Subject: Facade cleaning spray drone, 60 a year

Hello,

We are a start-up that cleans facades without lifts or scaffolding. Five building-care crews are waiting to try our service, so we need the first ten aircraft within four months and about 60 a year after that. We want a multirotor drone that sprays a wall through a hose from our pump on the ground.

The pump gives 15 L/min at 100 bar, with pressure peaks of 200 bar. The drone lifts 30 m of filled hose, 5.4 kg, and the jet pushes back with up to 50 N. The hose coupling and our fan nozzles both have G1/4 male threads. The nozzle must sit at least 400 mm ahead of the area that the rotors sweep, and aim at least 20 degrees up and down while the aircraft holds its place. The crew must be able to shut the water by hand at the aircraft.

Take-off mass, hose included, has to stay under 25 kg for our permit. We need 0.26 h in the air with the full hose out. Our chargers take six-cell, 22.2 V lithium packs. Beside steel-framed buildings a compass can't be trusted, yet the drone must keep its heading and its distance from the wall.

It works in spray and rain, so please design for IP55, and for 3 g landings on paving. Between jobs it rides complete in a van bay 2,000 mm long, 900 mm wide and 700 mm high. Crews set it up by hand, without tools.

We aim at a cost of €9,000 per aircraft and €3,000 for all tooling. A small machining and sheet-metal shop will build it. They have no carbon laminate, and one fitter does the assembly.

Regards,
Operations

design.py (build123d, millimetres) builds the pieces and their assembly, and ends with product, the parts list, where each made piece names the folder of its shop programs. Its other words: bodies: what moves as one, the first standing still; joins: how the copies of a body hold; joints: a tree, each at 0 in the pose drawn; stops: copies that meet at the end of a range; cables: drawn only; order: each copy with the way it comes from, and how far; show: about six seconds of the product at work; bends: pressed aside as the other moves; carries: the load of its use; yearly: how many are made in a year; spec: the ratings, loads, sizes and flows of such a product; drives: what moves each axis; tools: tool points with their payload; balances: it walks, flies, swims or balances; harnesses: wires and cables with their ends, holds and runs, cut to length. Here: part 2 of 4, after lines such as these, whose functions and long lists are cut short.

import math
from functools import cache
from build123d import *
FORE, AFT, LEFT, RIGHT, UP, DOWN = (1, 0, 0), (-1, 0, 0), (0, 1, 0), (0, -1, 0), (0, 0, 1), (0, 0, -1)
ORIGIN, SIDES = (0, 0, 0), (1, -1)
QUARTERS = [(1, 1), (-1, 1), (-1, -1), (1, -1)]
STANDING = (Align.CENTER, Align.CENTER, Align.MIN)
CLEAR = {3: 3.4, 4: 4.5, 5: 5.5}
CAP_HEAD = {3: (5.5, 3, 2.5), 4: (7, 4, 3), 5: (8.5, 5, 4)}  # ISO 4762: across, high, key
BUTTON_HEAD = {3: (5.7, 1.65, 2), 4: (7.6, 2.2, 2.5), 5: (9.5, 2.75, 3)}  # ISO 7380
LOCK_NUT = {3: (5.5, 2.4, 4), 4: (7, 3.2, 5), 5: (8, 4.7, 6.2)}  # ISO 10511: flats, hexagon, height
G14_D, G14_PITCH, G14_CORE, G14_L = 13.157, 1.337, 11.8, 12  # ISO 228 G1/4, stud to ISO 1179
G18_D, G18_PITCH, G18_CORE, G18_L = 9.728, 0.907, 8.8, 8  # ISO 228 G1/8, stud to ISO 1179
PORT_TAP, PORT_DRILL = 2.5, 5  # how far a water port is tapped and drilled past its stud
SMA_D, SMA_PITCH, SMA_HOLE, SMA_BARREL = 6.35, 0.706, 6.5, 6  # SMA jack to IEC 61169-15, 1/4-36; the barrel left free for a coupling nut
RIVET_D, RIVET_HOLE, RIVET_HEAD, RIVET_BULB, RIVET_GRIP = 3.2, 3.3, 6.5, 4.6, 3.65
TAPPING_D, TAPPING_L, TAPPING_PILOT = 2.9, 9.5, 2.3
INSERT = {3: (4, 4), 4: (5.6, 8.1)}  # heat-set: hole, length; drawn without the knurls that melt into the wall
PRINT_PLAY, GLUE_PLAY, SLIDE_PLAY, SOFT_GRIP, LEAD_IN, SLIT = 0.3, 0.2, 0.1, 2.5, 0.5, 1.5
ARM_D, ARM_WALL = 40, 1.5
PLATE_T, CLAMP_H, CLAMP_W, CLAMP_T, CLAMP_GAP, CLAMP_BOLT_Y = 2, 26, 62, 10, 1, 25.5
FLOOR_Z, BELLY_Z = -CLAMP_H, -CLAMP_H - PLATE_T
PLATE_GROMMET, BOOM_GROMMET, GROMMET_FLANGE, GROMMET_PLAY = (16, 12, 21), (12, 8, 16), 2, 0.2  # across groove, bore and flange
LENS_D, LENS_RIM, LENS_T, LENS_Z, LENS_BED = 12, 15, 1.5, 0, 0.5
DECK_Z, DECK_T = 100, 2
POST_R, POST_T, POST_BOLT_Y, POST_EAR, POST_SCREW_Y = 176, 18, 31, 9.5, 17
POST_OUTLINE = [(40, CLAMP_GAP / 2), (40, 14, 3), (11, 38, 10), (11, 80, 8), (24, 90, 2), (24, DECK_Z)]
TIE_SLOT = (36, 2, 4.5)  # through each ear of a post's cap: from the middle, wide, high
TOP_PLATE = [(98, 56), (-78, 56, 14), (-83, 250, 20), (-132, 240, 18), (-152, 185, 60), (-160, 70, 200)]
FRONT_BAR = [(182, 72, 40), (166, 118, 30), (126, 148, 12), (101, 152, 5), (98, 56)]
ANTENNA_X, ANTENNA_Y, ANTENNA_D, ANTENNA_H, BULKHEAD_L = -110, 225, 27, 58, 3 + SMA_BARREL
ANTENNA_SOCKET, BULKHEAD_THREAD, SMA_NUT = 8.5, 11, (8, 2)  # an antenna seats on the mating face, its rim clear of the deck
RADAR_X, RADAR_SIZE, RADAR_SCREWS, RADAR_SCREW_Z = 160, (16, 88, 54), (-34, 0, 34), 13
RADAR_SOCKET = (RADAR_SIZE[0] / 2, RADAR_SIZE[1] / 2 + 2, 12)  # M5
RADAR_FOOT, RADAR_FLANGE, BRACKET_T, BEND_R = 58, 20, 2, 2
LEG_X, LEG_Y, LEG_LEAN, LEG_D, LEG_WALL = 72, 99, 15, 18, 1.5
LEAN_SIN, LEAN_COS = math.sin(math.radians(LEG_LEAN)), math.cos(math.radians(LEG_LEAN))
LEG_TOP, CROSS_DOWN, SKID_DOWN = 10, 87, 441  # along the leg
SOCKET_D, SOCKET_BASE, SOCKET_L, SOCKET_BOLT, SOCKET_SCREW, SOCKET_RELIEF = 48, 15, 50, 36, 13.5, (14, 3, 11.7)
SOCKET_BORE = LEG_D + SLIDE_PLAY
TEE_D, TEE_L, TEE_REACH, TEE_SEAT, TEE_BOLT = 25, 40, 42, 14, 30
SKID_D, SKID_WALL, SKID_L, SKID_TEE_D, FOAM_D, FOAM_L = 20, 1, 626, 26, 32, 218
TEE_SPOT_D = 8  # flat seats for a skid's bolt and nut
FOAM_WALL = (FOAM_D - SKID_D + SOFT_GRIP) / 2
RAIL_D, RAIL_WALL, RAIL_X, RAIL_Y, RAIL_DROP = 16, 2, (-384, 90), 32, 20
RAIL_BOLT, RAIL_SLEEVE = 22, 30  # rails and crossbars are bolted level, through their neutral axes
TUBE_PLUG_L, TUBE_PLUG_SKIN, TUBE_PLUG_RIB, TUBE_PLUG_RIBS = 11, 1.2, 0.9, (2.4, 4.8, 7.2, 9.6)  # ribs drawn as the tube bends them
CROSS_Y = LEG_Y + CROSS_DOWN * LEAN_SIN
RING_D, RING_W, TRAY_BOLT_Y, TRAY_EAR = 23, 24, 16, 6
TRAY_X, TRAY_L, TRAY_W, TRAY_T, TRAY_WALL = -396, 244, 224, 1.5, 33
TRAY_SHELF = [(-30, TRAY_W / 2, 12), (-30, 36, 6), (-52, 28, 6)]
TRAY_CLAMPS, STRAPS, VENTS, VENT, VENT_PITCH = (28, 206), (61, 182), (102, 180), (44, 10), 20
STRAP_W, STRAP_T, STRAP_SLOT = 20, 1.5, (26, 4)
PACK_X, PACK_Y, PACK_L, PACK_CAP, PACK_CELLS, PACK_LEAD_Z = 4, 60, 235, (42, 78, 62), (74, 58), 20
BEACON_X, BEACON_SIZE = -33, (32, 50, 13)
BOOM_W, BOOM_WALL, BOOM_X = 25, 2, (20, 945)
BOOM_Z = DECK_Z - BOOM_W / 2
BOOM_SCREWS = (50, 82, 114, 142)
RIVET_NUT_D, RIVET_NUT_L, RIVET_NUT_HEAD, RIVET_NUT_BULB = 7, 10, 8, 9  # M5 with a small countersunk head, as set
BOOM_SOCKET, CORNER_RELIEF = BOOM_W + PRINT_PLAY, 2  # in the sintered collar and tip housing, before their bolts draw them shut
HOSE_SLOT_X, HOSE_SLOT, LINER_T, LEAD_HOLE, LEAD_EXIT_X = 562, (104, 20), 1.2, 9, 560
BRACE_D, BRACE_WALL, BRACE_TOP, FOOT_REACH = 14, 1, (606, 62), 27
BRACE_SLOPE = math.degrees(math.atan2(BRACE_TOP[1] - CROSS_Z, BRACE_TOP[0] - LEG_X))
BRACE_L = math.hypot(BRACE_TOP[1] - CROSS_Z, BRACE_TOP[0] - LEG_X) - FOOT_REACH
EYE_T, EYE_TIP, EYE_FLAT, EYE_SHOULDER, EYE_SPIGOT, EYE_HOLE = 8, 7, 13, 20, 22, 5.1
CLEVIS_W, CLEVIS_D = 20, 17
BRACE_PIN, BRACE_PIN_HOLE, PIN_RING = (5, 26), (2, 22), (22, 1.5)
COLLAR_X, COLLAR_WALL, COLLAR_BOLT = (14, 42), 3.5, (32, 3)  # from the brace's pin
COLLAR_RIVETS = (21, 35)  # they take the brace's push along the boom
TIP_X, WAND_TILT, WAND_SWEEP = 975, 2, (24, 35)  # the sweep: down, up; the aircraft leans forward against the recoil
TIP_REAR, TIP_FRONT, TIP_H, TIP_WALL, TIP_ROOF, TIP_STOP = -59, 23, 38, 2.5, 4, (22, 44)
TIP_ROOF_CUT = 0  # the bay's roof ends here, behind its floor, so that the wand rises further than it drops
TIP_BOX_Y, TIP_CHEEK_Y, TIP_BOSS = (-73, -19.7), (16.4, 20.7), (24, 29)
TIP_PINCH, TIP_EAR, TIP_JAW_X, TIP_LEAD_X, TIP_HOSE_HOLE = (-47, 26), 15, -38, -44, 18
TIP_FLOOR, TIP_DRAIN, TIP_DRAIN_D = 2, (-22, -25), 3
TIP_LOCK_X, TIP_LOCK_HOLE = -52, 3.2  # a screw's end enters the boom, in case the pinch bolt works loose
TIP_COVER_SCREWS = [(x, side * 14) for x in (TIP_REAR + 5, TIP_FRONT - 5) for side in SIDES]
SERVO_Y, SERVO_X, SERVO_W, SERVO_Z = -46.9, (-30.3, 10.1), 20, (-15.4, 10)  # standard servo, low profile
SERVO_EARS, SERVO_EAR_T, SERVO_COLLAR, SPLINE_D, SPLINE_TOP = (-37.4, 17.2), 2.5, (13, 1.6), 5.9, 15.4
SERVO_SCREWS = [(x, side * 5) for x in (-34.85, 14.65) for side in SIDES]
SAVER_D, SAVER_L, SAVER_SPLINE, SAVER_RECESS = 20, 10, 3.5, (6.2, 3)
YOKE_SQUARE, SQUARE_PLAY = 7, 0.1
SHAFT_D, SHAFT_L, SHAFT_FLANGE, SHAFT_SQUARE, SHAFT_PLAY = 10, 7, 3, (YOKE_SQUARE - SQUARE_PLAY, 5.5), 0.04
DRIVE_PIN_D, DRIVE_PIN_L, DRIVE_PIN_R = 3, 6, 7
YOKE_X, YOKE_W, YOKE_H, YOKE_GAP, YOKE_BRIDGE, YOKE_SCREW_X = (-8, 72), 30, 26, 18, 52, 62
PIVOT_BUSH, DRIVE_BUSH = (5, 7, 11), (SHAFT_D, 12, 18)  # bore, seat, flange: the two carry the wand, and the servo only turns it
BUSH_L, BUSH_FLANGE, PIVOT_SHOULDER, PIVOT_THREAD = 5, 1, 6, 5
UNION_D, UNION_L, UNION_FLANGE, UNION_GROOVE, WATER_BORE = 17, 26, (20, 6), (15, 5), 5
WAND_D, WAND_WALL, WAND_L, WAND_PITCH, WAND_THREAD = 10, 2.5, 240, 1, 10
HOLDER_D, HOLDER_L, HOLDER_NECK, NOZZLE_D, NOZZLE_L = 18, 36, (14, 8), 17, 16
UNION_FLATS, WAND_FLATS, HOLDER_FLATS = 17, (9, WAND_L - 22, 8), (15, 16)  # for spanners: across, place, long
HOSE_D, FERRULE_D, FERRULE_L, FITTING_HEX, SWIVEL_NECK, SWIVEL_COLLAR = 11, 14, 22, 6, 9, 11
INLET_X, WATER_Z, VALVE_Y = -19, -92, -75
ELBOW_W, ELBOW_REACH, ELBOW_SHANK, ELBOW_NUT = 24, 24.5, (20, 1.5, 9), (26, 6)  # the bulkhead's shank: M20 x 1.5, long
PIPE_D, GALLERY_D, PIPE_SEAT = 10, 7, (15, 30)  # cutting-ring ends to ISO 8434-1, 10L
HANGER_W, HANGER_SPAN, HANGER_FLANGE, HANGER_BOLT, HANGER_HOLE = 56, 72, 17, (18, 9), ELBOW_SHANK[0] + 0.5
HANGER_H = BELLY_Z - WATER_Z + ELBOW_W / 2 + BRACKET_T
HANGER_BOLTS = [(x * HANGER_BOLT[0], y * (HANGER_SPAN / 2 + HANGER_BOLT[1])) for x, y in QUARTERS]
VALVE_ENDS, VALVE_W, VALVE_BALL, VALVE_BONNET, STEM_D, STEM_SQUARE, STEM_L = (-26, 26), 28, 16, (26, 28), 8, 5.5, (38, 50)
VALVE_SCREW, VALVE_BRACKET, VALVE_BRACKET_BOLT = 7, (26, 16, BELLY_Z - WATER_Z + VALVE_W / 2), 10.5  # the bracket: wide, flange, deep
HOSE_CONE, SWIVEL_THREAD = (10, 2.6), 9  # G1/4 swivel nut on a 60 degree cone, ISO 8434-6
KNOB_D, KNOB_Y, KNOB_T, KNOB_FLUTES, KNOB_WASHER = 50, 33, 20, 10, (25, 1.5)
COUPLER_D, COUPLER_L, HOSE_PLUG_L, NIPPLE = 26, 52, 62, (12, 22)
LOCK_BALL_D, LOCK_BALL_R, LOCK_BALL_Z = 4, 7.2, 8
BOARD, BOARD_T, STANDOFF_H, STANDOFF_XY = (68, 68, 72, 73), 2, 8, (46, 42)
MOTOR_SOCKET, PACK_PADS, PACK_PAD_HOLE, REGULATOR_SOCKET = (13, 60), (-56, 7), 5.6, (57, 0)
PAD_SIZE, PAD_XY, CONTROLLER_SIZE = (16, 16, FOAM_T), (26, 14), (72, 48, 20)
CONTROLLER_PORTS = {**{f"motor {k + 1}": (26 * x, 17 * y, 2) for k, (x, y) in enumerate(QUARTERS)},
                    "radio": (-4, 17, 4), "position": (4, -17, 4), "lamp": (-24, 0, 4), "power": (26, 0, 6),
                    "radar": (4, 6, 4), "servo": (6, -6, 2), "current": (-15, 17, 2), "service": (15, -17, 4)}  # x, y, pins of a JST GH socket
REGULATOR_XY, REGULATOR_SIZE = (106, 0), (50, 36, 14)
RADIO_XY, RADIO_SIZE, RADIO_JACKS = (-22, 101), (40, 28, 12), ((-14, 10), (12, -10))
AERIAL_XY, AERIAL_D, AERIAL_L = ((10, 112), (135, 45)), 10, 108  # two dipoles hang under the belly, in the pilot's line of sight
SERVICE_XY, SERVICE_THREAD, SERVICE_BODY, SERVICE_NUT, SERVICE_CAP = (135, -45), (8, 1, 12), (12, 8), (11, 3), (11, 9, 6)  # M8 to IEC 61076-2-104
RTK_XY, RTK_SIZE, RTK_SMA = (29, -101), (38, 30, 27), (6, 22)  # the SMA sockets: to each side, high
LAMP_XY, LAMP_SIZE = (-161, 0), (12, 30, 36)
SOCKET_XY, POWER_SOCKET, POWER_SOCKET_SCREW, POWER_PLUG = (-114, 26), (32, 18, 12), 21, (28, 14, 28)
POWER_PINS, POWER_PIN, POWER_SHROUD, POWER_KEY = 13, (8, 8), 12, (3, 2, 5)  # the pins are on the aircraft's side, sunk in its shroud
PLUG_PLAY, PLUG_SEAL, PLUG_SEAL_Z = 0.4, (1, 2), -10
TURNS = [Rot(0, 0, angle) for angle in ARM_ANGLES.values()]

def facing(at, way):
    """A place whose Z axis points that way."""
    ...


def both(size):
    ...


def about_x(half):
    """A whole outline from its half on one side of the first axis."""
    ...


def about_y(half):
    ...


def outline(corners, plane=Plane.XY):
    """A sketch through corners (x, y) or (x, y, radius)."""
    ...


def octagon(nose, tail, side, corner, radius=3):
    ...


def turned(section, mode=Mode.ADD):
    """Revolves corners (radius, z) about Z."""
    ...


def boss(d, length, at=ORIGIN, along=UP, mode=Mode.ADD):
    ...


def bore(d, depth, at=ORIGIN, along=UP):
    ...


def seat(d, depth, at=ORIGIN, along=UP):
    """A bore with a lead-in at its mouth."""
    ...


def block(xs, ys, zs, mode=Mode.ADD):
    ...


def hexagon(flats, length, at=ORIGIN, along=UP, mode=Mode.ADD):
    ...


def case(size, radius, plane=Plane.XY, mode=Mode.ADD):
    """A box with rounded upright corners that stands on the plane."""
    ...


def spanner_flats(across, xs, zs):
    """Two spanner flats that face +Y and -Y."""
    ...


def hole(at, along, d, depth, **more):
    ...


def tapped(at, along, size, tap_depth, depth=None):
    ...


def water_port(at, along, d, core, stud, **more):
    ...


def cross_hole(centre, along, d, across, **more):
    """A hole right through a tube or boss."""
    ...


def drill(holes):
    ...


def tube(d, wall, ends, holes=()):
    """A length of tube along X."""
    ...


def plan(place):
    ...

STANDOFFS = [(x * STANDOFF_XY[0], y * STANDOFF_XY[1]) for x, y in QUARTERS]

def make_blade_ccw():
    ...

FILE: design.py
def make_blade_cw():
    with BuildPart() as blade:
        add(make_blade_ccw())
        mirror(about=Plane.XZ, mode=Mode.REPLACE)
    return blade.part


# ---------------------------------------------------------------- top deck

POST_SCREWS = [turn * Pos(POST_R, side * POST_SCREW_Y, DECK_Z) for turn in TURNS for side in SIDES]


def make_post():
    with BuildPart() as post:
        extrude(outline(about_y(POST_OUTLINE), Plane.YZ), POST_T / 2, both=True)
        chamfer(post.faces().filter_by(Axis.X).edges(), 1)
        bore(ARM_D, POST_T, (-POST_T / 2, 0, 0), FORE)
        for side in SIDES:
            bore(CLEAR[4], POST_EAR, (0, side * POST_BOLT_Y, 0))
            bore(CAP_HEAD[4][0] + 1, ARM_D, (0, side * POST_BOLT_Y, POST_EAR))
            bore(INSERT[4][0], INSERT[4][1] + 2, (0, side * POST_SCREW_Y, DECK_Z), DOWN)
    return post.part


def make_post_cap():
    with BuildPart() as cap:
        boss(ARM_D + 12, POST_T, (-POST_T / 2, 0, 0), FORE)
        case((POST_T, 2 * POST_OUTLINE[0][0], -POST_EAR), 2)
        split(bisect_by=Plane.XY.offset(-CLAMP_GAP / 2), keep=Keep.BOTTOM)
        bore(ARM_D, POST_T, (-POST_T / 2, 0, 0), FORE)
        for side in SIDES:
            bore(CLEAR[4], POST_EAR, (0, side * POST_BOLT_Y, 0), DOWN)
            with Locations((0, side * TIE_SLOT[0], -POST_EAR / 2)):
                Box(POST_T, *TIE_SLOT[1:], mode=Mode.SUBTRACT)
    return cap.part


def deck_plate(half):
    with BuildPart() as plate:
        with BuildSketch():
            add(outline(about_x(half)))
            with Locations(*map(plan, POST_SCREWS)):
                Circle(CLEAR[4] / 2, mode=Mode.SUBTRACT)
            with Locations(*((x, 0) for x in BOOM_SCREWS)):
                Circle(CLEAR[5] / 2, mode=Mode.SUBTRACT)
            with Locations(*((ANTENNA_X, side * ANTENNA_Y) for side in SIDES)):
                Circle(SMA_HOLE / 2, mode=Mode.SUBTRACT)
        extrude(amount=DECK_T)
    return plate.part


def make_top_plate():
    return deck_plate(TOP_PLATE)


def make_front_bar():
    return deck_plate(FRONT_BAR)


def make_radar_bracket():
    t = BRACKET_T
    section = [(-RADAR_FOOT, 0), (0, 0, BEND_R + t), (0, RADAR_FLANGE), (-t, RADAR_FLANGE), (-t, t, BEND_R), (-RADAR_FOOT, t)]
    with BuildPart() as bracket:
        extrude(outline(section, Plane.XZ), RADAR_SIZE[1] / 2, both=True)
        fillet(bracket.edges().filter_by(Axis.Z).group_by(Axis.X)[0], 2 * BEND_R)
        for x in BOOM_SCREWS[2:]:
            bore(CLEAR[5], t, (x - RADAR_X, 0, 0))
        for y in RADAR_SCREWS:
            bore(CLEAR[3], t, (0, y, RADAR_SCREW_Z), AFT)
    return bracket.part


def make_wall_radar():
    depth, width, height = RADAR_SIZE
    with BuildPart() as radar:
        case((width, height, depth), 4, Plane.YZ.shift_origin((0, 0, height / 2)))
        chamfer(radar.edges().group_by(Axis.X)[-1], 2)
        case((width / 2, height / 2.4, 0.6), 2, Plane.YZ.shift_origin((0, 0, height * 0.65)), Mode.SUBTRACT)
        boss(7, 4, RADAR_SOCKET, RIGHT)
        for y in RADAR_SCREWS:
            bore(3, depth / 2, (0, y, RADAR_SCREW_Z), FORE)
    return radar.part


def make_antenna():
    with BuildPart() as antenna:
        turned([(0, 0), (ANTENNA_D / 2 - 2, 0), (ANTENNA_D / 2, 3), (ANTENNA_D / 2, 12), (ANTENNA_D / 2 - 0.5, 12.5),
                (ANTENNA_D / 2 - 0.5, ANTENNA_H, 2), (0, ANTENNA_H)])
        bore(SMA_D, ANTENNA_SOCKET)
        bore(SMA_NUT[0] + 3, SMA_NUT[1] + LEAD_IN)
    return antenna.part


def make_antenna_bulkhead():
    with BuildPart() as bulkhead:
        boss(SMA_D, BULKHEAD_THREAD)
        hexagon(9.5, 3, along=DOWN)
        boss(SMA_D, BULKHEAD_L, along=DOWN)
    return bulkhead.part


def make_bulkhead_nut():
    with BuildPart() as nut:
        hexagon(*SMA_NUT)
        Hole(SMA_D / 2)
    return nut.part


# ---------------------------------------------------------------- landing gear, tray and packs

SOCKET_FACE = Plane(Rot(-LEG_LEAN, 0, 0))
SOCKET_HOLES = [cross_hole((0, 0, -SOCKET_BOLT), FORE, CLEAR[3], TEE_D)]
SOCKET_TAPS = [tapped(SOCKET_FACE.from_local_coords((x * SOCKET_SCREW, y * SOCKET_SCREW, 0)), -SOCKET_FACE.z_dir, 3, 7.5) for x, y in QUARTERS]
SOCKET_OUTSIDE = [(TEE_D / 2 - LEAD_IN, -SOCKET_L), (TEE_D / 2, LEAD_IN - SOCKET_L), (TEE_D / 2, -SOCKET_BASE - 9),
                  (TEE_D / 2 + 5, -SOCKET_BASE), (SOCKET_D / 2 - 1, -SOCKET_BASE), (SOCKET_D / 2, 1 - SOCKET_BASE), (SOCKET_D / 2, 8)]
LEG_HOLES = [cross_hole((SOCKET_BOLT, 0, 0), UP, CLEAR[3], LEG_D), cross_hole((CROSS_DOWN, 0, 0), UP, CLEAR[3], LEG_D),
             cross_hole((SKID_DOWN - TEE_BOLT, 0, 0), LEFT, CLEAR[3], LEG_D)]
SKID_HOLES = [cross_hole((side * LEG_X, 0, 0), LEFT, CLEAR[3], SKID_D) for side in SIDES]
FOOT_BOLT_WAY = (0, math.sin(math.radians(BRACE_SLOPE)), math.cos(math.radians(BRACE_SLOPE)))
REAR_CROSSBAR_HOLES = [cross_hole((side * y, 0, 0), LEFT, CLEAR[3], RAIL_D) for y in (CROSS_Y - TEE_BOLT, RAIL_Y) for side in SIDES]
CROSSBAR_HOLES = [*REAR_CROSSBAR_HOLES, cross_hole(ORIGIN, FOOT_BOLT_WAY, CLEAR[3], RAIL_D)]
RAIL_HOLES = [cross_hole((side * (LEG_X - RAIL_BOLT), 0, 0), LEFT, CLEAR[3], RAIL_D) for side in SIDES]
INBOARD = Vector(0, -LEAN_COS, LEAN_SIN)  # level, seen from a leg


def make_leg_socket():
    relief_d, relief_depth, relief_y = SOCKET_RELIEF  # room for the head of a saddle screw
    with BuildPart() as socket:
        turned([(0, -SOCKET_L), *SOCKET_OUTSIDE, (0, SOCKET_OUTSIDE[-1][1])])
        split(bisect_by=SOCKET_FACE, keep=Keep.BOTTOM)
        seat(SOCKET_BORE, SOCKET_L - LEG_TOP, (0, 0, -SOCKET_L))
        bore(relief_d, relief_depth, SOCKET_FACE.from_local_coords((0, relief_y, 0)), -SOCKET_FACE.z_dir)
        drill(SOCKET_TAPS + SOCKET_HOLES)
    return socket.part


def make_leg():
    return tube(LEG_D, LEG_WALL, (LEG_TOP, SKID_DOWN - TEE_SEAT), LEG_HOLES)


def make_skid():
    return tube(SKID_D, SKID_WALL, both(SKID_L), SKID_HOLES)


def make_skid_foam():
    return tube(FOAM_D, FOAM_WALL, (0, FOAM_L))


def make_tube_plug(d, wall):
    with BuildPart() as plug:
        boss(d, 3)
        fillet(plug.edges().sort_by(Axis.Z)[-1], 1.5)
        sleeve = d - 2 * (wall + TUBE_PLUG_SKIN)
        boss(sleeve, TUBE_PLUG_L, along=DOWN)
        for z in TUBE_PLUG_RIBS:
            boss(d - 2 * wall, TUBE_PLUG_RIB, (0, 0, -z))
        bore(sleeve - 2 * TUBE_PLUG_SKIN, TUBE_PLUG_L, along=DOWN)
    return plug.part


def make_crossbar():
    return tube(RAIL_D, RAIL_WALL, both(2 * (CROSS_Y - TEE_SEAT)), CROSSBAR_HOLES)


def make_rear_crossbar():
    return tube(RAIL_D, RAIL_WALL, both(2 * (CROSS_Y - TEE_SEAT)), REAR_CROSSBAR_HOLES)


def make_rail():
    return tube(RAIL_D, RAIL_WALL, RAIL_X, RAIL_HOLES)


def make_skid_tee():
    with BuildPart() as tee:
        boss(SKID_TEE_D, TEE_L, (-TEE_L / 2, 0, 0), FORE)
        boss(TEE_D, TEE_REACH)
        for side in SIDES:
            seat(SKID_D + PRINT_PLAY, TEE_L / 2, (side * TEE_L / 2, 0, 0), (-side, 0, 0))
            bore(TEE_SPOT_D, SKID_TEE_D - TEE_D, (0, side * TEE_D / 2, 0), (0, side, 0))
        seat(LEG_D + PRINT_PLAY, TEE_REACH - TEE_SEAT, (0, 0, TEE_REACH), DOWN)
        drill([cross_hole((0, 0, z), LEFT, CLEAR[3], TEE_L) for z in (0, TEE_BOLT)])
    return tee.part


def make_crossbar_tee():
    with BuildPart() as tee:
        Cylinder(TEE_D / 2, TEE_L)
        boss(RING_D, TEE_REACH, along=INBOARD)
        seat(LEG_D + PRINT_PLAY, TEE_L, (0, 0, -TEE_L / 2))
        seat(RAIL_D + PRINT_PLAY, TEE_REACH - TEE_SEAT, INBOARD * TEE_REACH, -INBOARD)
        drill([cross_hole(INBOARD * reach, FORE, CLEAR[3], TEE_L) for reach in (0, TEE_BOLT)])
    return tee.part


def make_rail_hanger():
    with BuildPart() as hanger:
        case((RING_W, RING_W, RAIL_DROP + RING_D), 3, Plane.XY.offset(-RAIL_DROP - RING_D / 2))
        chamfer(hanger.faces().filter_by(Axis.Z).edges(), 2)
        boss(RING_D - 1, RAIL_SLEEVE, (0, 0, -RAIL_DROP), AFT)
        seat(RAIL_D + PRINT_PLAY, RING_W, (0, -RING_W / 2, 0), LEFT)
        for x, way in ((RING_W / 2, AFT), (-RAIL_SLEEVE, FORE)):
            seat(RAIL_D + PRINT_PLAY, RAIL_SLEEVE, (x, 0, -RAIL_DROP), way)
        drill([cross_hole(ORIGIN, FORE, CLEAR[3], RING_W), cross_hole((-RAIL_BOLT, 0, -RAIL_DROP), LEFT, CLEAR[3], RING_W)])
    return hanger.part


def make_tray_clamp():
    reach = TRAY_BOLT_Y + TRAY_EAR
    section = [(RING_D / 2, RING_D / 2), (-reach, RING_D / 2), (-reach, -TRAY_EAR), (-RING_D / 2 + 1, -TRAY_EAR),
               (-RING_D / 4, -RING_D / 2, 5), (RING_D / 2, -RING_D / 2, 11)]
    with BuildPart() as clamp:
        extrude(outline(section, Plane.YZ), RAIL_D / 2, both=True)
        seat(RAIL_D, RAIL_D, (RAIL_D / 2, 0, 0), AFT)
        block(both(RAIL_D), (-reach, 0), both(SLIT), Mode.SUBTRACT)
        with Locations((0, -TRAY_BOLT_Y, 0)):
            Hole(CLEAR[4] / 2)
    return clamp.part


def tray_cutouts():
    with BuildSketch() as cuts:
        for side in SIDES:
            with Locations(*((x, side * PACK_Y) for x in STRAPS)), GridLocations(0, PACK_CELLS[0] + STRAP_SLOT[1], 1, 2):
                SlotOverall(*STRAP_SLOT)
            with Locations(*((x, side * PACK_Y) for x in VENTS)), GridLocations(0, VENT_PITCH, 1, 3):
                SlotOverall(*VENT)
            with Locations(*((x, side * (RAIL_Y - TRAY_BOLT_Y)) for x in TRAY_CLAMPS)):
                Circle(CLEAR[4] / 2)
    return cuts.sketch


TRAY_NOSE = (TRAY_L, TRAY_W / 2, 12)


def make_battery_tray():
    t, tail = TRAY_T, TRAY_SHELF[-1][0]
    section = [(TRAY_L, 0), (TRAY_L, t), (0, t, BEND_R), (0, TRAY_WALL, BEND_R + t), (tail, TRAY_WALL), (tail, TRAY_WALL - t),
               (-t, TRAY_WALL - t, BEND_R), (-t, 0, BEND_R + t)]
    with BuildPart() as tray:
        extrude(outline(section, Plane.XZ), TRAY_W, both=True)
        extrude(outline(about_x([TRAY_NOSE, *TRAY_SHELF])), TRAY_WALL, mode=Mode.INTERSECT)
        extrude(tray_cutouts(), t, mode=Mode.SUBTRACT)
    return tray.part


def make_battery_pack():
    cap_l, cap_w, cap_h = PACK_CAP
    with BuildPart() as pack:
        for x in (0, PACK_L - cap_l):
            case((cap_w, cap_h, cap_l), 4, Plane.YZ.offset(x).shift_origin((x, 0, cap_h / 2)))
        chamfer(pack.faces().filter_by(Axis.X).edges(), 1.5)
        case((*PACK_CELLS, PACK_L - cap_l), 3, Plane((cap_l / 2, 0, PACK_CELLS[1] / 2), LEFT, FORE))
        case((cap_w * 0.6, cap_h / 2, 1.5), 4, Plane((0, 0, cap_h * 0.6), LEFT, FORE), Mode.SUBTRACT)  # gauge panel
        boss(11, 1, (1.5, -12, cap_h * 0.6), AFT)  # its button and four lamps
        with Locations((1, 9, cap_h * 0.6)), GridLocations(0, 6, 1, 4):
            Box(1, 3, 12)
        with Locations((10, -cap_w / 2, cap_h * 0.3), (10, -cap_w / 2, cap_h * 0.6)):  # lids of the balance and data sockets
            Box(8, 2, 14, mode=Mode.SUBTRACT)
    return pack.part


def make_battery_strap():
    width, height = PACK_CELLS[0], PACK_CELLS[1] + TRAY_T
    with BuildPart() as strap:
        with BuildSketch(Plane.YZ):
            add(loop := outline(about_y([(width / 2, 0), (width / 2, height, 3)])))
            offset(amount=STRAP_T)
            add(loop, mode=Mode.SUBTRACT)
        extrude(amount=STRAP_W / 2, both=True)
        case((STRAP_W + 6, 10, 3), 2, Plane((0, width / 4, height + STRAP_T / 2)))  # buckle
    return strap.part


def make_id_beacon():
    with BuildPart() as beacon:
        case(BEACON_SIZE, 3)
        chamfer(beacon.edges().group_by(Axis.Z)[-1], 1)
    return beacon.part


# ---------------------------------------------------------------- lance

BOOM_HOLES = [*(hole((x, 0, BOOM_W / 2), DOWN, RIVET_NUT_D, 3 * BOOM_WALL, countersink=RIVET_NUT_HEAD) for x in BOOM_SCREWS),
              hole((LEAD_EXIT_X, 0, -BOOM_W / 2), UP, BOOM_GROMMET[0], 3 * BOOM_WALL),
              *(hole((BRACE_TOP[0] + x, 0, BOOM_W / 2), DOWN, RIVET_HOLE, 3 * BOOM_WALL) for x in COLLAR_RIVETS),
              hole((TIP_X + TIP_LOCK_X, 0, -BOOM_W / 2), UP, TIP_LOCK_HOLE, 3 * BOOM_WALL),
              hole((TIP_X + TIP_LEAD_X, -BOOM_W / 2, 0), LEFT, LEAD_HOLE + 3, 3 * BOOM_WALL)]  # the housing's smaller hole keeps the lead off its edge
EYE_HOLES = [cross_hole(ORIGIN, LEFT, EYE_HOLE, EYE_T)]
FOOT_HOLES, COLLAR_HOLES = ([cross_hole((x, 0, 0), LEFT, EYE_HOLE, CLEVIS_W)] for x in (FOOT_REACH, 0))
BUSH_HOLES = [hole((0, y, 0), way, d - 0.2, 2 * BUSH_L, ream=d)
              for y, way, d in ((TIP_CHEEK_Y[1], RIGHT, PIVOT_BUSH[1]), (TIP_BOX_Y[1] - TIP_FLOOR, LEFT, DRIVE_BUSH[1]))]
SHAFT_HOLES = [hole((0, side * DRIVE_PIN_R, SHAFT_L + SHAFT_FLANGE), DOWN, DRIVE_PIN_D - 0.2, SHAFT_FLANGE + 1, ream=DRIVE_PIN_D - 0.01)
               for side in SIDES]
SHAFT_R = (SHAFT_D - SHAFT_PLAY) / 2
SHAFT_OUTSIDE = [(SHAFT_R - 2, -SHAFT_SQUARE[1]), (SHAFT_R, 2 - SHAFT_SQUARE[1]), (SHAFT_R, SHAFT_L), (SAVER_D / 2, SHAFT_L),
                 (SAVER_D / 2, SHAFT_L + SHAFT_FLANGE)]
EYE_SPIGOT_D = BRACE_D - 2 * BRACE_WALL - GLUE_PLAY
YOKE_HOLES = [hole((YOKE_X[1], 0, 0), AFT, UNION_D - 0.25, YOKE_X[1] - YOKE_BRIDGE + 10, ream=UNION_D),
              tapped((YOKE_SCREW_X, 0, YOKE_H / 2), DOWN, 4, 8), tapped((0, YOKE_W / 2, 0), RIGHT, 4, 8),
              hole((0, -YOKE_W / 2, 0), LEFT, YOKE_SQUARE + 0.2, YOKE_W / 3)]
YOKE_PLAN = about_x([(YOKE_X[1], YOKE_W / 2, 3), (YOKE_X[0], YOKE_W / 2, 1), (YOKE_X[0], YOKE_GAP / 2, 2), (YOKE_BRIDGE, YOKE_GAP / 2, 5.5)])
WAND_CORE = WAND_D - WAND_PITCH


def make_boom():
    with BuildPart() as boom:
        with BuildSketch(Plane.YZ.offset(BOOM_X[0])):
            Rectangle(BOOM_W, BOOM_W)
            Rectangle(BOOM_W - 2 * BOOM_WALL, BOOM_W - 2 * BOOM_WALL, mode=Mode.SUBTRACT)
        extrude(amount=BOOM_X[1] - BOOM_X[0])
        with BuildSketch(Plane.XZ), Locations((HOSE_SLOT_X, 0)):
            SlotOverall(*HOSE_SLOT)
        extrude(amount=-BOOM_W, mode=Mode.SUBTRACT)
        drill(BOOM_HOLES)
    return boom.part


def make_slot_liner():
    with BuildPart() as liner:
        for grow, low, high, mode in ((2 * LINER_T, 0, LINER_T, Mode.ADD), (-PRINT_PLAY, -BOOM_WALL, 0, Mode.ADD),
                                      (-PRINT_PLAY - 2 * LINER_T, -BOOM_WALL, LINER_T, Mode.SUBTRACT)):
            with BuildSketch(Plane.XY.offset(low)):
                SlotOverall(*(size + grow for size in HOSE_SLOT))
            extrude(amount=high - low, mode=mode)
        fillet([edge for end in (0, -1) for edge in liner.faces().sort_by(Axis.Z)[end].inner_wires()[0].edges()], 0.8)
    return liner.part


def make_boom_plug():
    inside = BOOM_W - 2 * BOOM_WALL
    with BuildPart() as plug:
        case((BOOM_W, BOOM_W, 3), 2)
        sleeve, hollow = inside - 2 * TUBE_PLUG_SKIN, inside - 4 * TUBE_PLUG_SKIN
        case((sleeve, sleeve, -TUBE_PLUG_L), 2)
        for z in TUBE_PLUG_RIBS:
            case((inside, inside, TUBE_PLUG_RIB), 2, Plane.XY.offset(-z))
        case((hollow, hollow, -TUBE_PLUG_L), 1, mode=Mode.SUBTRACT)
    return plug.part


def make_rivet_nut():
    shank, head, bulb = RIVET_NUT_D / 2, RIVET_NUT_HEAD / 2, RIVET_NUT_BULB / 2
    with BuildPart() as nut:
        turned([(0, 0), (head, 0), (shank, shank - head), (shank, -BOOM_WALL), (bulb, -BOOM_WALL), (bulb, -BOOM_WALL - 1),
                (shank, -BOOM_WALL - 2), (shank, -RIVET_NUT_L), (0, -RIVET_NUT_L)])
        Hole(2.5)
    return nut.part


def boom_socket(x, depth, z):
    """Cuts a square seat for the boom, with a lead-in and relieved corners; its roof lies on the boom, whose axis is at z."""
    mouth = Plane((x, 0, z - (BOOM_SOCKET - BOOM_W) / 2), LEFT, FORE)
    with BuildSketch(mouth) as square:
        Rectangle(BOOM_SOCKET, BOOM_SOCKET)
        with GridLocations(BOOM_W - LEAD_IN, BOOM_W - LEAD_IN, 2, 2):
            Circle(CORNER_RELIEF / 2)
    extrude(square.sketch, depth, mode=Mode.SUBTRACT)
    with BuildSketch(mouth) as lead_in:
        Rectangle(BOOM_SOCKET + 2 * LEAD_IN, BOOM_SOCKET + 2 * LEAD_IN)
    extrude(lead_in.sketch, 2 * LEAD_IN, taper=45, mode=Mode.SUBTRACT)


def make_brace_tube():
    return tube(BRACE_D, BRACE_WALL, (EYE_SHOULDER, BRACE_L - EYE_SHOULDER))


def make_brace_eye():
    with BuildPart() as eye:
        boss(BRACE_D, EYE_TIP + EYE_SHOULDER, (0, 0, -EYE_TIP))
        boss(EYE_SPIGOT_D, EYE_SPIGOT, (0, 0, EYE_SHOULDER))
        ends = eye.edges().filter_by(GeomType.CIRCLE).sort_by(Axis.Z)
        chamfer([ends[0], ends[-1]], LEAD_IN)
        for side in SIDES:
            block(both(BRACE_D), (side * EYE_T / 2, side * BRACE_D), (-EYE_TIP, EYE_FLAT), Mode.SUBTRACT)
        drill(EYE_HOLES)
    return eye.part


def make_brace_foot():
    with BuildPart() as foot:
        with BuildSketch(Plane.XZ):
            Circle(TEE_D / 2)
            SlotCenterPoint((FOOT_REACH / 2, 0), (0, 0), CLEVIS_D)
        extrude(amount=CLEVIS_W / 2, both=True)
        seat(RAIL_D + PRINT_PLAY, CLEVIS_W, (0, -CLEVIS_W / 2, 0), LEFT)
        block((FOOT_REACH - EYE_FLAT, 2 * FOOT_REACH), both(EYE_T + PRINT_PLAY), both(TEE_D), Mode.SUBTRACT)
        drill([*FOOT_HOLES, cross_hole(ORIGIN, UP, CLEAR[3], TEE_L)])
    return foot.part


def make_brace_collar():
    rise, outer = BOOM_Z - BRACE_TOP[1], BOOM_W + 2 * COLLAR_WALL
    ear = CLEVIS_D / 2
    with BuildPart() as collar:
        case((outer, outer, COLLAR_X[1] - COLLAR_X[0]), COLLAR_WALL, Plane((COLLAR_X[0], 0, rise), LEFT, FORE))
        extrude(outline([(-ear, -ear, 7), (ear, -ear, 20), (COLLAR_X[1], -3, 4), (COLLAR_X[1], rise), (COLLAR_X[0], rise),
                         (COLLAR_X[0], ear + 2), (-ear, ear, 7)], Plane.XZ), CLEVIS_W / 2, both=True)
        boom_socket(COLLAR_X[0], COLLAR_X[1] - COLLAR_X[0], rise)
        block((-ear, COLLAR_X[1]), both(EYE_T + PRINT_PLAY), (-ear, rise), Mode.SUBTRACT)
        drill([*COLLAR_HOLES, cross_hole((COLLAR_BOLT[0], 0, COLLAR_BOLT[1]), LEFT, CLEAR[4], CLEVIS_W)])
        for x in COLLAR_RIVETS:
            bore(RIVET_HOLE, outer, (x, 0, rise))
    return collar.part


def make_brace_pin():
    with BuildPart() as pin:
        boss(*BRACE_PIN, along=DOWN)
        chamfer(pin.edges().sort_by(Axis.Z)[0], LEAD_IN)
        boss(8, 1.6)
        drill([cross_hole((0, 0, -BRACE_PIN_HOLE[1]), FORE, BRACE_PIN_HOLE[0], BRACE_PIN[0] + 1)])
    return pin.part

def make_pin_ring():
    across, wire = PIN_RING
    with BuildPart() as ring:
        with Locations((0, (across - wire) / 2)):
            Torus((across - wire) / 2, wire / 2)
    return ring.part


def tip_box_plane(y):
    return Plane(((TIP_REAR + TIP_FRONT) / 2, y, 0), FORE, LEFT)


def make_tip_housing():
    length, room, boom_end = TIP_FRONT - TIP_REAR, TIP_H - 2 * TIP_WALL, BOOM_X[1] - TIP_X
    depth, ears = TIP_BOX_Y[1] - TIP_BOX_Y[0], SERVO_Y + SERVO_EAR_T
    with BuildPart() as housing:
        # servo box, with posts for its cover and seats for the servo's ears
        case((length, TIP_H, depth), 5, tip_box_plane(TIP_BOX_Y[0]))
        case((length - 2 * TIP_WALL, room, depth - TIP_FLOOR), 2.5, tip_box_plane(TIP_BOX_Y[0]), Mode.SUBTRACT)
        for x, z in TIP_COVER_SCREWS:
            boss(7, depth, (x, TIP_BOX_Y[0], z), LEFT)
            bore(TAPPING_PILOT, TAPPING_L, (x, TIP_BOX_Y[0], z), LEFT)
        for xs in ((SERVO_EARS[0] - 1, SERVO_X[0] - PRINT_PLAY), (SERVO_X[1] + PRINT_PLAY, TIP_FRONT - 1)):
            block(xs, (ears, TIP_BOX_Y[1]), both(SERVO_W))
        for x, z in SERVO_SCREWS:
            bore(TAPPING_PILOT, TAPPING_L - 1.5, (x, ears, z), LEFT)
        # boom socket and the yoke's bay, whose roof and floor are the wand's hard stops
        case((TIP_ROOF - TIP_REAR, TIP_H, TIP_CHEEK_Y[1] - TIP_BOX_Y[1]), 2, Plane(((TIP_REAR + TIP_ROOF) / 2, TIP_BOX_Y[1], 0), FORE, LEFT))
        case((*TIP_STOP, TIP_CHEEK_Y[1] - TIP_BOX_Y[1] + TIP_FLOOR), 2, Plane((TIP_ROOF - TIP_STOP[0] / 2, TIP_BOX_Y[1] - TIP_FLOOR, 0), FORE, LEFT))
        block((boom_end + 4, TIP_ROOF), both(2 * TIP_CHEEK_Y[0]), both(room), Mode.SUBTRACT)
        block((TIP_ROOF_CUT, TIP_ROOF), both(2 * TIP_CHEEK_Y[0]), (0, TIP_H), Mode.SUBTRACT)
        bore(SAVER_D + 2, depth, (0, TIP_BOX_Y[1] - TIP_FLOOR, 0), RIGHT)
        boss(TIP_BOSS[0], -TIP_BOX_Y[1] - TIP_CHEEK_Y[0], (0, -TIP_CHEEK_Y[0], 0), RIGHT)
        boss(TIP_BOSS[0], TIP_BOSS[1] - TIP_CHEEK_Y[0], (0, TIP_CHEEK_Y[0], 0), LEFT)
        drill(BUSH_HOLES)
        bore(TIP_BOSS[0] / 2, TIP_BOSS[1], (0, TIP_CHEEK_Y[1], 0), LEFT)
        case((TIP_EAR, TIP_EAR, TIP_EAR), 4, Plane((TIP_PINCH[0], TIP_PINCH[1] - 2, -TIP_EAR / 2)))
        boom_socket(TIP_REAR, boom_end - TIP_REAR, 0)
        block((TIP_REAR, TIP_JAW_X), (0, TIP_H), both(SLIT), Mode.SUBTRACT)  # two slits free the socket's lower jaw
        block((TIP_JAW_X - SLIT, TIP_JAW_X), (-BOOM_W / 4, TIP_H), (-TIP_H, 0), Mode.SUBTRACT)
        bore(CLEAR[3], TIP_EAR, (*TIP_PINCH, -TIP_EAR / 2))
        bore(TIP_LOCK_HOLE, TIP_H / 2, (TIP_LOCK_X, 0, -TIP_H / 2))
        bore(INSERT[3][0], INSERT[3][1] + 1, (TIP_LOCK_X, 0, -TIP_H / 2))
        bore(TIP_DRAIN_D, TIP_WALL, (*TIP_DRAIN, -TIP_H / 2))
        bore(TIP_HOSE_HOLE, -TIP_REAR, along=AFT)
        bore(LEAD_HOLE, -ears, (TIP_LEAD_X, 0, 0), RIGHT)
    return housing.part


def make_tip_cover():
    with BuildPart() as cover:
        case((TIP_FRONT - TIP_REAR, TIP_H, -TIP_WALL), 5, tip_box_plane(0))
        chamfer(cover.edges().group_by(Axis.Y)[0], 1)
        for x, z in TIP_COVER_SCREWS:
            bore(CLEAR[3], TIP_WALL, (x, 0, z), RIGHT)
    return cover.part


def make_servo_case():
    with BuildPart() as servo:
        block(SERVO_X, both(SERVO_W), SERVO_Z)
        block(SERVO_EARS, both(SERVO_W - 2), (0, SERVO_EAR_T))
        boss(*SERVO_COLLAR, (0, 0, SERVO_Z[1]))
        boss(10, SERVO_COLLAR[1], (-8, 0, SERVO_Z[1]))
        bore(SPLINE_D + 0.1, SPLINE_TOP)
        for x, y in SERVO_SCREWS:
            bore(CLEAR[3], SERVO_EAR_T, (x, y, 0))
    return servo.part


def make_servo_output():
    with BuildPart() as output:
        boss(SPLINE_D, SPLINE_TOP - 0.1, (0, 0, 0.1))  # 25-tooth spline
        bore(3, 6, (0, 0, SPLINE_TOP), DOWN)
    return output.part


def make_servo_saver():
    """Its sprung cam gives way when the nozzle is knocked, and centres again; drawn as one piece"""
    with BuildPart() as saver:
        boss(SAVER_D, SAVER_L)
        chamfer(saver.edges().filter_by(GeomType.CIRCLE), LEAD_IN)
        bore(*SAVER_RECESS)
        bore(SPLINE_D, SAVER_SPLINE, (0, 0, SAVER_L), DOWN)
        Hole(CLEAR[3] / 2)
        for side in SIDES:
            seat(DRIVE_PIN_D + SHAFT_PLAY, DRIVE_PIN_L - SHAFT_FLANGE + 1, (0, side * DRIVE_PIN_R, 0))
    return saver.part


def make_drive_shaft():
    with BuildPart() as shaft:
        turned([(0, -SHAFT_SQUARE[1]), *SHAFT_OUTSIDE, (0, SHAFT_L + SHAFT_FLANGE)])
        with BuildSketch():
            Circle(SHAFT_D)
            Rectangle(SHAFT_SQUARE[0], SHAFT_SQUARE[0], mode=Mode.SUBTRACT)
        extrude(amount=-SHAFT_SQUARE[1], mode=Mode.SUBTRACT)
        drill(SHAFT_HOLES)
    return shaft.part


def make_wand_yoke():
    with BuildPart() as yoke:
        extrude(outline(YOKE_PLAN), YOKE_H / 2, both=True)
        drill(YOKE_HOLES)
        block(both(YOKE_SQUARE), (-YOKE_W / 2, 0), both(YOKE_SQUARE), Mode.SUBTRACT)
    return yoke.part


def make_flanged_bush(inside, outside, flange):
    with BuildPart() as bush:
        boss(flange, BUSH_FLANGE)
        boss(outside, BUSH_L - BUSH_FLANGE, along=DOWN)
        Hole(inside / 2 + 0.02)
    return bush.part


def make_pivot_screw():
    with BuildPart() as screw:
        boss(4, PIVOT_THREAD, along=DOWN)
        boss(PIVOT_BUSH[0] - 0.02, PIVOT_SHOULDER)
        boss(9, 4, (0, 0, PIVOT_SHOULDER))
        hexagon(2.5, 2, (0, 0, PIVOT_SHOULDER + 2), mode=Mode.SUBTRACT)
    return screw.part


THUMB_SCREW_L = 10


def make_thumb_screw():
    with BuildPart() as screw:
        boss(4, THUMB_SCREW_L, along=DOWN)
        turned([(0, 0), (4, 0), (4, 6), (8, 6, 0.5), (8, 9.5, 0.5), (0, 9.5)])
    return screw.part


GROOVE_Z = [YOKE_SCREW_X - YOKE_X[1] + z for z in both(UNION_GROOVE[1])]  # for the thumb screw: the union turns to set the fan, but can't leave
UNION_OUTSIDE = [(UNION_D / 2 - 0.02 - LEAD_IN, -UNION_L), (UNION_D / 2 - 0.02, LEAD_IN - UNION_L), (UNION_D / 2 - 0.02, 0),
                 (UNION_FLANGE[0] / 2, 0), (UNION_FLANGE[0] / 2, UNION_FLANGE[1] - 2), (UNION_FLANGE[0] / 2 - 2, UNION_FLANGE[1])]
HOLDER_OUTSIDE = [(HOLDER_NECK[0] / 2 - 1, 0), (HOLDER_NECK[0] / 2, 1), (HOLDER_NECK[0] / 2, HOLDER_NECK[1]),
                  (HOLDER_D / 2, HOLDER_NECK[1] + 2.5), (HOLDER_D / 2, HOLDER_L - LEAD_IN), (HOLDER_D / 2 - LEAD_IN, HOLDER_L)]


def make_wand_union():
    with BuildPart() as union:
        turned([(WATER_BORE / 2, -UNION_L), *UNION_OUTSIDE, (WATER_BORE / 2, UNION_FLANGE[1])])
        turned([(d / 2, z) for d, zs in ((UNION_GROOVE[0], GROOVE_Z), (UNION_D, GROOVE_Z[::-1])) for z in zs], Mode.SUBTRACT)
        drill([water_port((0, 0, -UNION_L), UP, G18_D, G18_CORE, G18_L), water_port((0, 0, UNION_FLANGE[1]), DOWN, WAND_D, WAND_CORE, WAND_THREAD)])
        spanner_flats(UNION_FLATS, both(UNION_FLANGE[0]), (0, UNION_FLANGE[1]))
    return union.part


def make_wand():
    across, middle, length = WAND_FLATS
    with BuildPart() as wand:
        add(tube(WAND_D, WAND_WALL, (0, WAND_L)))  # M10 x 1 at both ends
        spanner_flats(across, [middle + x for x in both(length)], both(WAND_D))
    return wand.part


def make_nozzle_holder():
    with BuildPart() as holder:
        turned([(WATER_BORE / 2, 0), *HOLDER_OUTSIDE, (WATER_BORE / 2, HOLDER_L)])
        drill([water_port(ORIGIN, UP, WAND_D, WAND_CORE, WAND_THREAD), water_port((0, 0, HOLDER_L), DOWN, G14_D, G14_CORE, G14_L)])
        spanner_flats(HOLDER_FLATS[0], both(HOLDER_D), (0, HOLDER_FLATS[1]))
    return holder.part


def make_fan_nozzle():
    with BuildPart() as nozzle:
        boss(G14_D, G14_L, along=DOWN)
        hexagon(NOZZLE_D, NOZZLE_L / 2)
        turned([(0, 0), (NOZZLE_D / 2 - 1, 0), (NOZZLE_D / 2 - 1, NOZZLE_L, 3), (0, NOZZLE_L)])
        bore(WATER_BORE, G14_L + NOZZLE_L - 4, (0, 0, -G14_L))
        bore(1.5, NOZZLE_L)  # 15 L/min at 100 bar
        block(both(1.6), both(NOZZLE_D), (NOZZLE_L - 2, NOZZLE_L), Mode.SUBTRACT)
    return nozzle.part


def hose_tail(nose):
    """A nipple with its ferrule, and a collar that a swivel turns on."""
    neck, collar, ferrule, end = SWIVEL_NECK / 2, SWIVEL_COLLAR / 2, FERRULE_D / 2 - 0.1, FITTING_HEX + FERRULE_L
    with BuildPart() as tail:
        turned([(0, nose[0][1]), *nose, (collar, nose[-1][1]), (collar, FITTING_HEX / 2), (neck, FITTING_HEX / 2), (neck, FITTING_HEX),
                (ferrule, FITTING_HEX), (ferrule, end), (0, end)])
        Hole(WATER_BORE / 2)
    return tail.part


def make_wand_fitting():
    return hose_tail([(SWIVEL_NECK / 2, FITTING_HEX / 4)])


def make_swivel_stud():
    with BuildPart() as stud:
        boss(G18_D, G18_L, along=DOWN)
        hexagon(14, FITTING_HEX - LEAD_IN)
        bore(SWIVEL_COLLAR + SLIDE_PLAY, FITTING_HEX / 4, (0, 0, FITTING_HEX / 4))
        bore(SWIVEL_NECK + SLIDE_PLAY, FITTING_HEX, (0, 0, FITTING_HEX / 4))
        Hole(WATER_BORE / 2)
    return stud.part


def make_valve_fitting():
    return hose_tail([(GALLERY_D / 2, -HOSE_CONE[1]), (HOSE_CONE[0] / 2, 0), (HOSE_CONE[0] / 2, LEAD_IN)])


def make_swivel_nut():
    with BuildPart() as nut:
        hexagon(19, SWIVEL_THREAD + FITTING_HEX - LEAD_IN, (0, 0, -SWIVEL_THREAD))
        bore(G14_D, SWIVEL_THREAD + FITTING_HEX / 2, (0, 0, -SWIVEL_THREAD))
        Hole((SWIVEL_NECK + SLIDE_PLAY) / 2)
    return nut.part


# ---------------------------------------------------------------- water inlet

def pipe_end(way):
    """An elbow's leg for the pipe, with its nut and cutting ring drawn as one"""
    boss(PIPE_D + 6, PIPE_SEAT[1], along=way)
    hexagon(19, 12, Vector(way) * PIPE_SEAT[1], -Vector(way))
    bore(GALLERY_D, PIPE_SEAT[0] + GALLERY_D / 2 + 1, Vector(way) * PIPE_SEAT[0], -Vector(way))
    seat(PIPE_D, PIPE_SEAT[1] - PIPE_SEAT[0], Vector(way) * PIPE_SEAT[1], -Vector(way))


def make_inlet_elbow():
    foot = ELBOW_W / 2 + ELBOW_SHANK[2]
    with BuildPart() as elbow:
        Box(ELBOW_W, ELBOW_W, ELBOW_W)
        chamfer(elbow.edges().filter_by(Axis.Z), 3)
        boss(ELBOW_SHANK[0], foot, along=DOWN)
        pipe_end(RIGHT)
        bore(G14_CORE, foot, (0, 0, -foot))
        bore(G14_D, G14_L + PORT_TAP, (0, 0, -foot))
    return elbow.part


def make_elbow_nut():
    with BuildPart() as nut:
        hexagon(*ELBOW_NUT)
        Hole(ELBOW_SHANK[0] / 2)
    return nut.part


def make_inlet_pipe():
    return tube(PIPE_D, (PIPE_D - GALLERY_D) / 2, (PIPE_SEAT[0], -VALVE_Y - PIPE_SEAT[0]))


def make_valve_elbow():
    with BuildPart() as elbow:
        Box(17, 17, 17)
        boss(G14_D, ELBOW_REACH + G14_L, along=FORE)
        hexagon(19, 6, (ELBOW_REACH, 0, 0), AFT)  # its lock nut lets the valve stand with its knob to the right
        pipe_end(LEFT)
        bore(GALLERY_D - 1, ELBOW_REACH + G14_L, along=FORE)
    return elbow.part


def make_anchor_hanger():
    t, half = BRACKET_T, HANGER_SPAN / 2
    right = [(half, 0, BEND_R + t), (half, HANGER_H - t, BEND_R), (half + HANGER_FLANGE, HANGER_H - t),
             (half + HANGER_FLANGE, HANGER_H), (half - t, HANGER_H, BEND_R + t), (half - t, t, BEND_R)]
    with BuildPart() as hanger:
        extrude(outline(about_y(right), Plane.YZ), HANGER_W / 2, both=True)
        bore(HANGER_HOLE, t)
        for x, y in HANGER_BOLTS:
            bore(CLEAR[4], HANGER_H, (x, y, 0))
    return hanger.part


def make_valve_bracket():
    t, (width, flange, depth) = BRACKET_T, VALVE_BRACKET
    section = [(0, -depth), (t, -depth), (t, -t, BEND_R), (flange, -t), (flange, 0), (0, 0, BEND_R + t)]
    with BuildPart() as bracket:
        extrude(outline(section, Plane.YZ), width / 2, both=True)
        for side in SIDES:
            bore(CLEAR[4], t, (side * VALVE_SCREW, VALVE_BRACKET_BOLT, 0), DOWN)
            bore(CLEAR[4], t, (side * VALVE_SCREW, 0, WATER_Z - BELLY_Z + side * VALVE_SCREW), LEFT)
    return bracket.part


STOP_ARM, STOP_PIN_D, STOP_PIN_R = 4, 3, 9


def make_valve_body():
    inlet, outlet = VALVE_ENDS
    beside = -(STOP_ARM + STOP_PIN_D) / 2
    with BuildPart() as body:
        Box(VALVE_W, VALVE_W, VALVE_W)
        chamfer(body.edges().filter_by(Axis.X), 0.8)
        hexagon(19, -inlet, along=AFT)
        boss(G14_D, outlet, along=FORE)
        boss(*VALVE_BONNET, along=RIGHT)
        for x, z in ((STOP_PIN_R, beside), (beside, STOP_PIN_R)):
            boss(STOP_PIN_D, 4, (x, -VALVE_BONNET[1], z), RIGHT)
        bore(GALLERY_D, outlet - inlet, (outlet, 0, 0), AFT)
        bore(G14_D, G14_L + PORT_TAP, (inlet, 0, 0), FORE)
        with Locations(facing((outlet, 0, 0), AFT)):
            Cone(HOSE_CONE[0] / 2, GALLERY_D / 2, HOSE_CONE[1], align=STANDING, mode=Mode.SUBTRACT)
        for side in SIDES:
            bore(4, 9, (side * VALVE_SCREW, VALVE_W / 2, side * VALVE_SCREW), RIGHT)
        Sphere(VALVE_BALL / 2 + 0.05, mode=Mode.SUBTRACT)
        bore(STEM_D + 0.1, VALVE_BONNET[1], along=RIGHT)
    return body.part


def make_valve_ball():
    with BuildPart() as ball:
        Sphere(VALVE_BALL / 2)
        boss(STEM_D, STEM_L[0], along=RIGHT)
        block(both(STEM_SQUARE), (-STEM_L[1], -STEM_L[0]), both(STEM_SQUARE))
        block((0, STOP_PIN_R + 3), (-VALVE_BONNET[1] - 3.5, -VALVE_BONNET[1] - 0.5), both(STOP_ARM))
        bore(GALLERY_D, 2 * VALVE_BALL, (-VALVE_BALL, 0, 0), FORE)
        bore(3, 8, (0, -STEM_L[1], 0), LEFT)
    return ball.part


def make_valve_knob():
    with BuildPart() as knob:
        turned([(0, 0), (KNOB_D / 2, 0, 1), (KNOB_D / 2, KNOB_T * 0.6, 3), (KNOB_WASHER[0] / 2 + 2, KNOB_T), (0, KNOB_T)])
        with PolarLocations(KNOB_D / 2 + 2.5, KNOB_FLUTES):
            Cylinder(4, KNOB_T, align=STANDING, mode=Mode.SUBTRACT)
        seat(STEM_D + PRINT_PLAY, STEM_L[0] - KNOB_Y)
        Box(STEM_SQUARE + PRINT_PLAY, STEM_SQUARE + PRINT_PLAY, STEM_L[1] - KNOB_Y, align=STANDING, mode=Mode.SUBTRACT)
        Hole(CLEAR[3] / 2)
    return knob.part


def make_knob_washer():
    with BuildPart() as washer:
        boss(*KNOB_WASHER)
        Hole(CLEAR[3] / 2)
    return washer.part


def make_quick_coupler():
    with BuildPart() as coupler:
        boss(G14_D, G14_L)
        hexagon(22, 14, along=DOWN)
        turned([(0, 0), (10, 0), (10, -22), (COUPLER_D / 2, -24), (COUPLER_D / 2, -COUPLER_L, 2), (0, -COUPLER_L)])
        bore(*NIPPLE, (0, 0, -COUPLER_L))
        Hole(GALLERY_D / 2)
        with Locations((0, 0, LOCK_BALL_Z - COUPLER_L)), PolarLocations(LOCK_BALL_R, 6):
            Sphere(LOCK_BALL_D / 2)
    return coupler.part


def make_hose_plug():
    with BuildPart() as plug:
        boss(*NIPPLE)
        with Locations((0, 0, LOCK_BALL_Z)):
            Torus(LOCK_BALL_R, LOCK_BALL_D / 2 + 0.02, mode=Mode.SUBTRACT)
        hexagon(17, 12, along=DOWN)
        boss(12, HOSE_PLUG_L, along=DOWN)
        boss(FERRULE_D, HOSE_PLUG_L / 2, (0, 0, -HOSE_PLUG_L))
        Hole(3)
    return plug.part


# ---------------------------------------------------------------- electrics

def make_distribution_board():
    with BuildPart() as board:
        with BuildSketch():
            add(outline([corner[:2] for corner in octagon(*BOARD)]))
            with Locations(*STANDOFFS):
                Circle(1.6, mode=Mode.SUBTRACT)
            with Locations(*about_x([PACK_PADS])):
                Circle(PACK_PAD_HOLE / 2, mode=Mode.SUBTRACT)
        extrude(amount=BOARD_T)
    return board.part


def make_damping_pad():
    with BuildPart() as pad:
        case(PAD_SIZE, 2)
    return pad.part


def cased_unit(size, sockets=()):
    """An electronics case with JST GH sockets (x, y, pins) in its lid."""
    with BuildPart() as unit:
        case(size, 3)
        chamfer(unit.edges().group_by(Axis.Z)[-1], 1)
        for x, y, pins in sockets:
            with Locations((x, y, size[2])):
                Box(1.25 * pins + 1.6, 4.6, 6.4, mode=Mode.SUBTRACT)
    return unit.part


def make_flight_controller():
    return cased_unit(CONTROLLER_SIZE, CONTROLLER_PORTS.values())


REGULATOR_PORTS = {"in": (-17, -9), "controller": (-12, 9), "servo": (14, 0)}


def make_regulator():
    with BuildPart() as regulator:
        add(cased_unit(REGULATOR_SIZE, [(*REGULATOR_PORTS["controller"], 6)]))
        with Locations((*REGULATOR_PORTS["servo"], REGULATOR_SIZE[2])):
            Box(5.6, 10.6, 12.4, mode=Mode.SUBTRACT)  # XT30 socket
    return regulator.part


def make_radio_receiver():
    return cased_unit(RADIO_SIZE, [(0, 0, 4)])


def make_rtk_receiver():
    with BuildPart() as receiver:
        add(cased_unit(RTK_SIZE, [(0, 0, 4)]))
        for side in SIDES:
            boss(SMA_D, SMA_BARREL, (-RTK_SIZE[0] / 2, side * RTK_SMA[0], RTK_SMA[1]), AFT)
    return receiver.part


def make_status_lamp():
    with BuildPart() as lamp:
        add(cased_unit(LAMP_SIZE))
        boss(LENS_D, 1.5, (-LAMP_SIZE[0] / 2, 0, LENS_Z - FLOOR_Z), AFT)
    return lamp.part


def make_radio_aerial():
    r = AERIAL_D / 2
    with BuildPart() as aerial:
        turned([(0, 0), (r, 0), (r, AERIAL_L / 4), (r - 1.5, AERIAL_L, 2), (0, AERIAL_L)])
        bore(SMA_D, SMA_BARREL)
    return aerial.part


def make_service_socket():
    with BuildPart() as socket:
        hexagon(*SERVICE_BODY)
        boss(SERVICE_THREAD[0], SERVICE_THREAD[2], along=DOWN)
        bore(5.5, 7, (0, 0, -SERVICE_THREAD[2]))
    return socket.part


def make_service_nut():
    with BuildPart() as nut:
        hexagon(*SERVICE_NUT)
        Hole(SERVICE_THREAD[0] / 2)
    return nut.part


def make_service_cap():
    with BuildPart() as cap:
        boss(*SERVICE_CAP[:2])
        chamfer(cap.edges().filter_by(GeomType.CIRCLE), LEAD_IN)
        bore(SERVICE_THREAD[0], SERVICE_CAP[2])
    return cap.part


def plug_section(grow, height, z=0, mode=Mode.ADD):
    case((POWER_PLUG[0] + 2 * grow, POWER_PLUG[1] + 2 * grow, height), 3 + grow, Plane.XY.offset(z), mode)


def polarity_key(play, mode):
    width, height, length = POWER_KEY
    block(both(width + play), (POWER_PLUG[1] / 2 - height - play, POWER_SOCKET[1] / 2), (-length - play, 0), mode)


def make_power_socket():
    with BuildPart() as socket:
        case((*POWER_SOCKET[:2], POWER_SOCKET[2] + POWER_SHROUD), 3, Plane.XY.offset(-POWER_SHROUD))
        case((2 * POWER_SOCKET_SCREW + 9, POWER_SOCKET[1] + 6, 7), 4)
        plug_section(PLUG_PLAY / 2, -POWER_SHROUD, mode=Mode.SUBTRACT)
        polarity_key(0, Mode.ADD)
        for side in SIDES:
            bore(3, 7, (side * POWER_SOCKET_SCREW, 0, 0))
            boss(*POWER_PIN, (side * POWER_PINS / 2, 0, 0), DOWN)
    return socket.part


def make_power_plug():
    """The pack's live half: its contacts lie deep in their bores."""
    with BuildPart() as plug:
        plug_section(-PLUG_SEAL[0], -POWER_PLUG[2])
        plug_section(0, PLUG_SEAL_Z + PLUG_SEAL[1] + LEAD_IN)
        plug_section(0, -POWER_PLUG[2] - PLUG_SEAL_Z, PLUG_SEAL_Z)
        polarity_key(PLUG_PLAY, Mode.SUBTRACT)
        for side in SIDES:
            seat(POWER_PIN[0], POWER_PIN[1] + 1, (side * POWER_PINS / 2, 0, 0), DOWN)
    return plug.part


def make_plug_seal():
    with BuildPart() as seal:
        plug_section(PLUG_PLAY, PLUG_SEAL[1], PLUG_SEAL_Z)
        plug_section(-PLUG_SEAL[0], PLUG_SEAL[1], PLUG_SEAL_Z, Mode.SUBTRACT)
    return seal.part


# ---------------------------------------------------------------- fasteners

@cache
def make_cap_screw(d, length):
    across, high, key = CAP_HEAD[d]
    with BuildPart() as screw:
        boss(across, high)
        boss(d, length, along=DOWN)
        hexagon(key, high / 2, (0, 0, high), DOWN, Mode.SUBTRACT)
    return screw.part


@cache
def make_button_screw(d, length):
    across, high, key = BUTTON_HEAD[d]
    with BuildPart() as screw:
        turned([(0, 0), (across / 2, 0), (across / 2, high / 4), (across / 3, high, high / 2), (0, high)])
        boss(d, length, along=DOWN)
        hexagon(key, high * 0.6, (0, 0, high), DOWN, Mode.SUBTRACT)
    return screw.part


@cache
def make_tapping_screw():
    with BuildPart() as screw:
        turned([(0, -TAPPING_L), (0.3, -TAPPING_L), (TAPPING_D / 2, 2.3 - TAPPING_L), (TAPPING_D / 2, 0), (2.75, 0), (2.75, 2.4, 1), (0, 2.4)])
        with Locations((0, 0, 2.4), Location((0, 0, 2.4), (0, 0, 90))):
            Box(3, 0.7, 2.4, mode=Mode.SUBTRACT)
    return screw.part


@cache
def make_lock_nut(d):
    flats, body, high = LOCK_NUT[d]
    with BuildPart() as nut:
        hexagon(flats, body)
        boss(flats - 0.4, high)
        Hole(d / 2)
    return nut.part
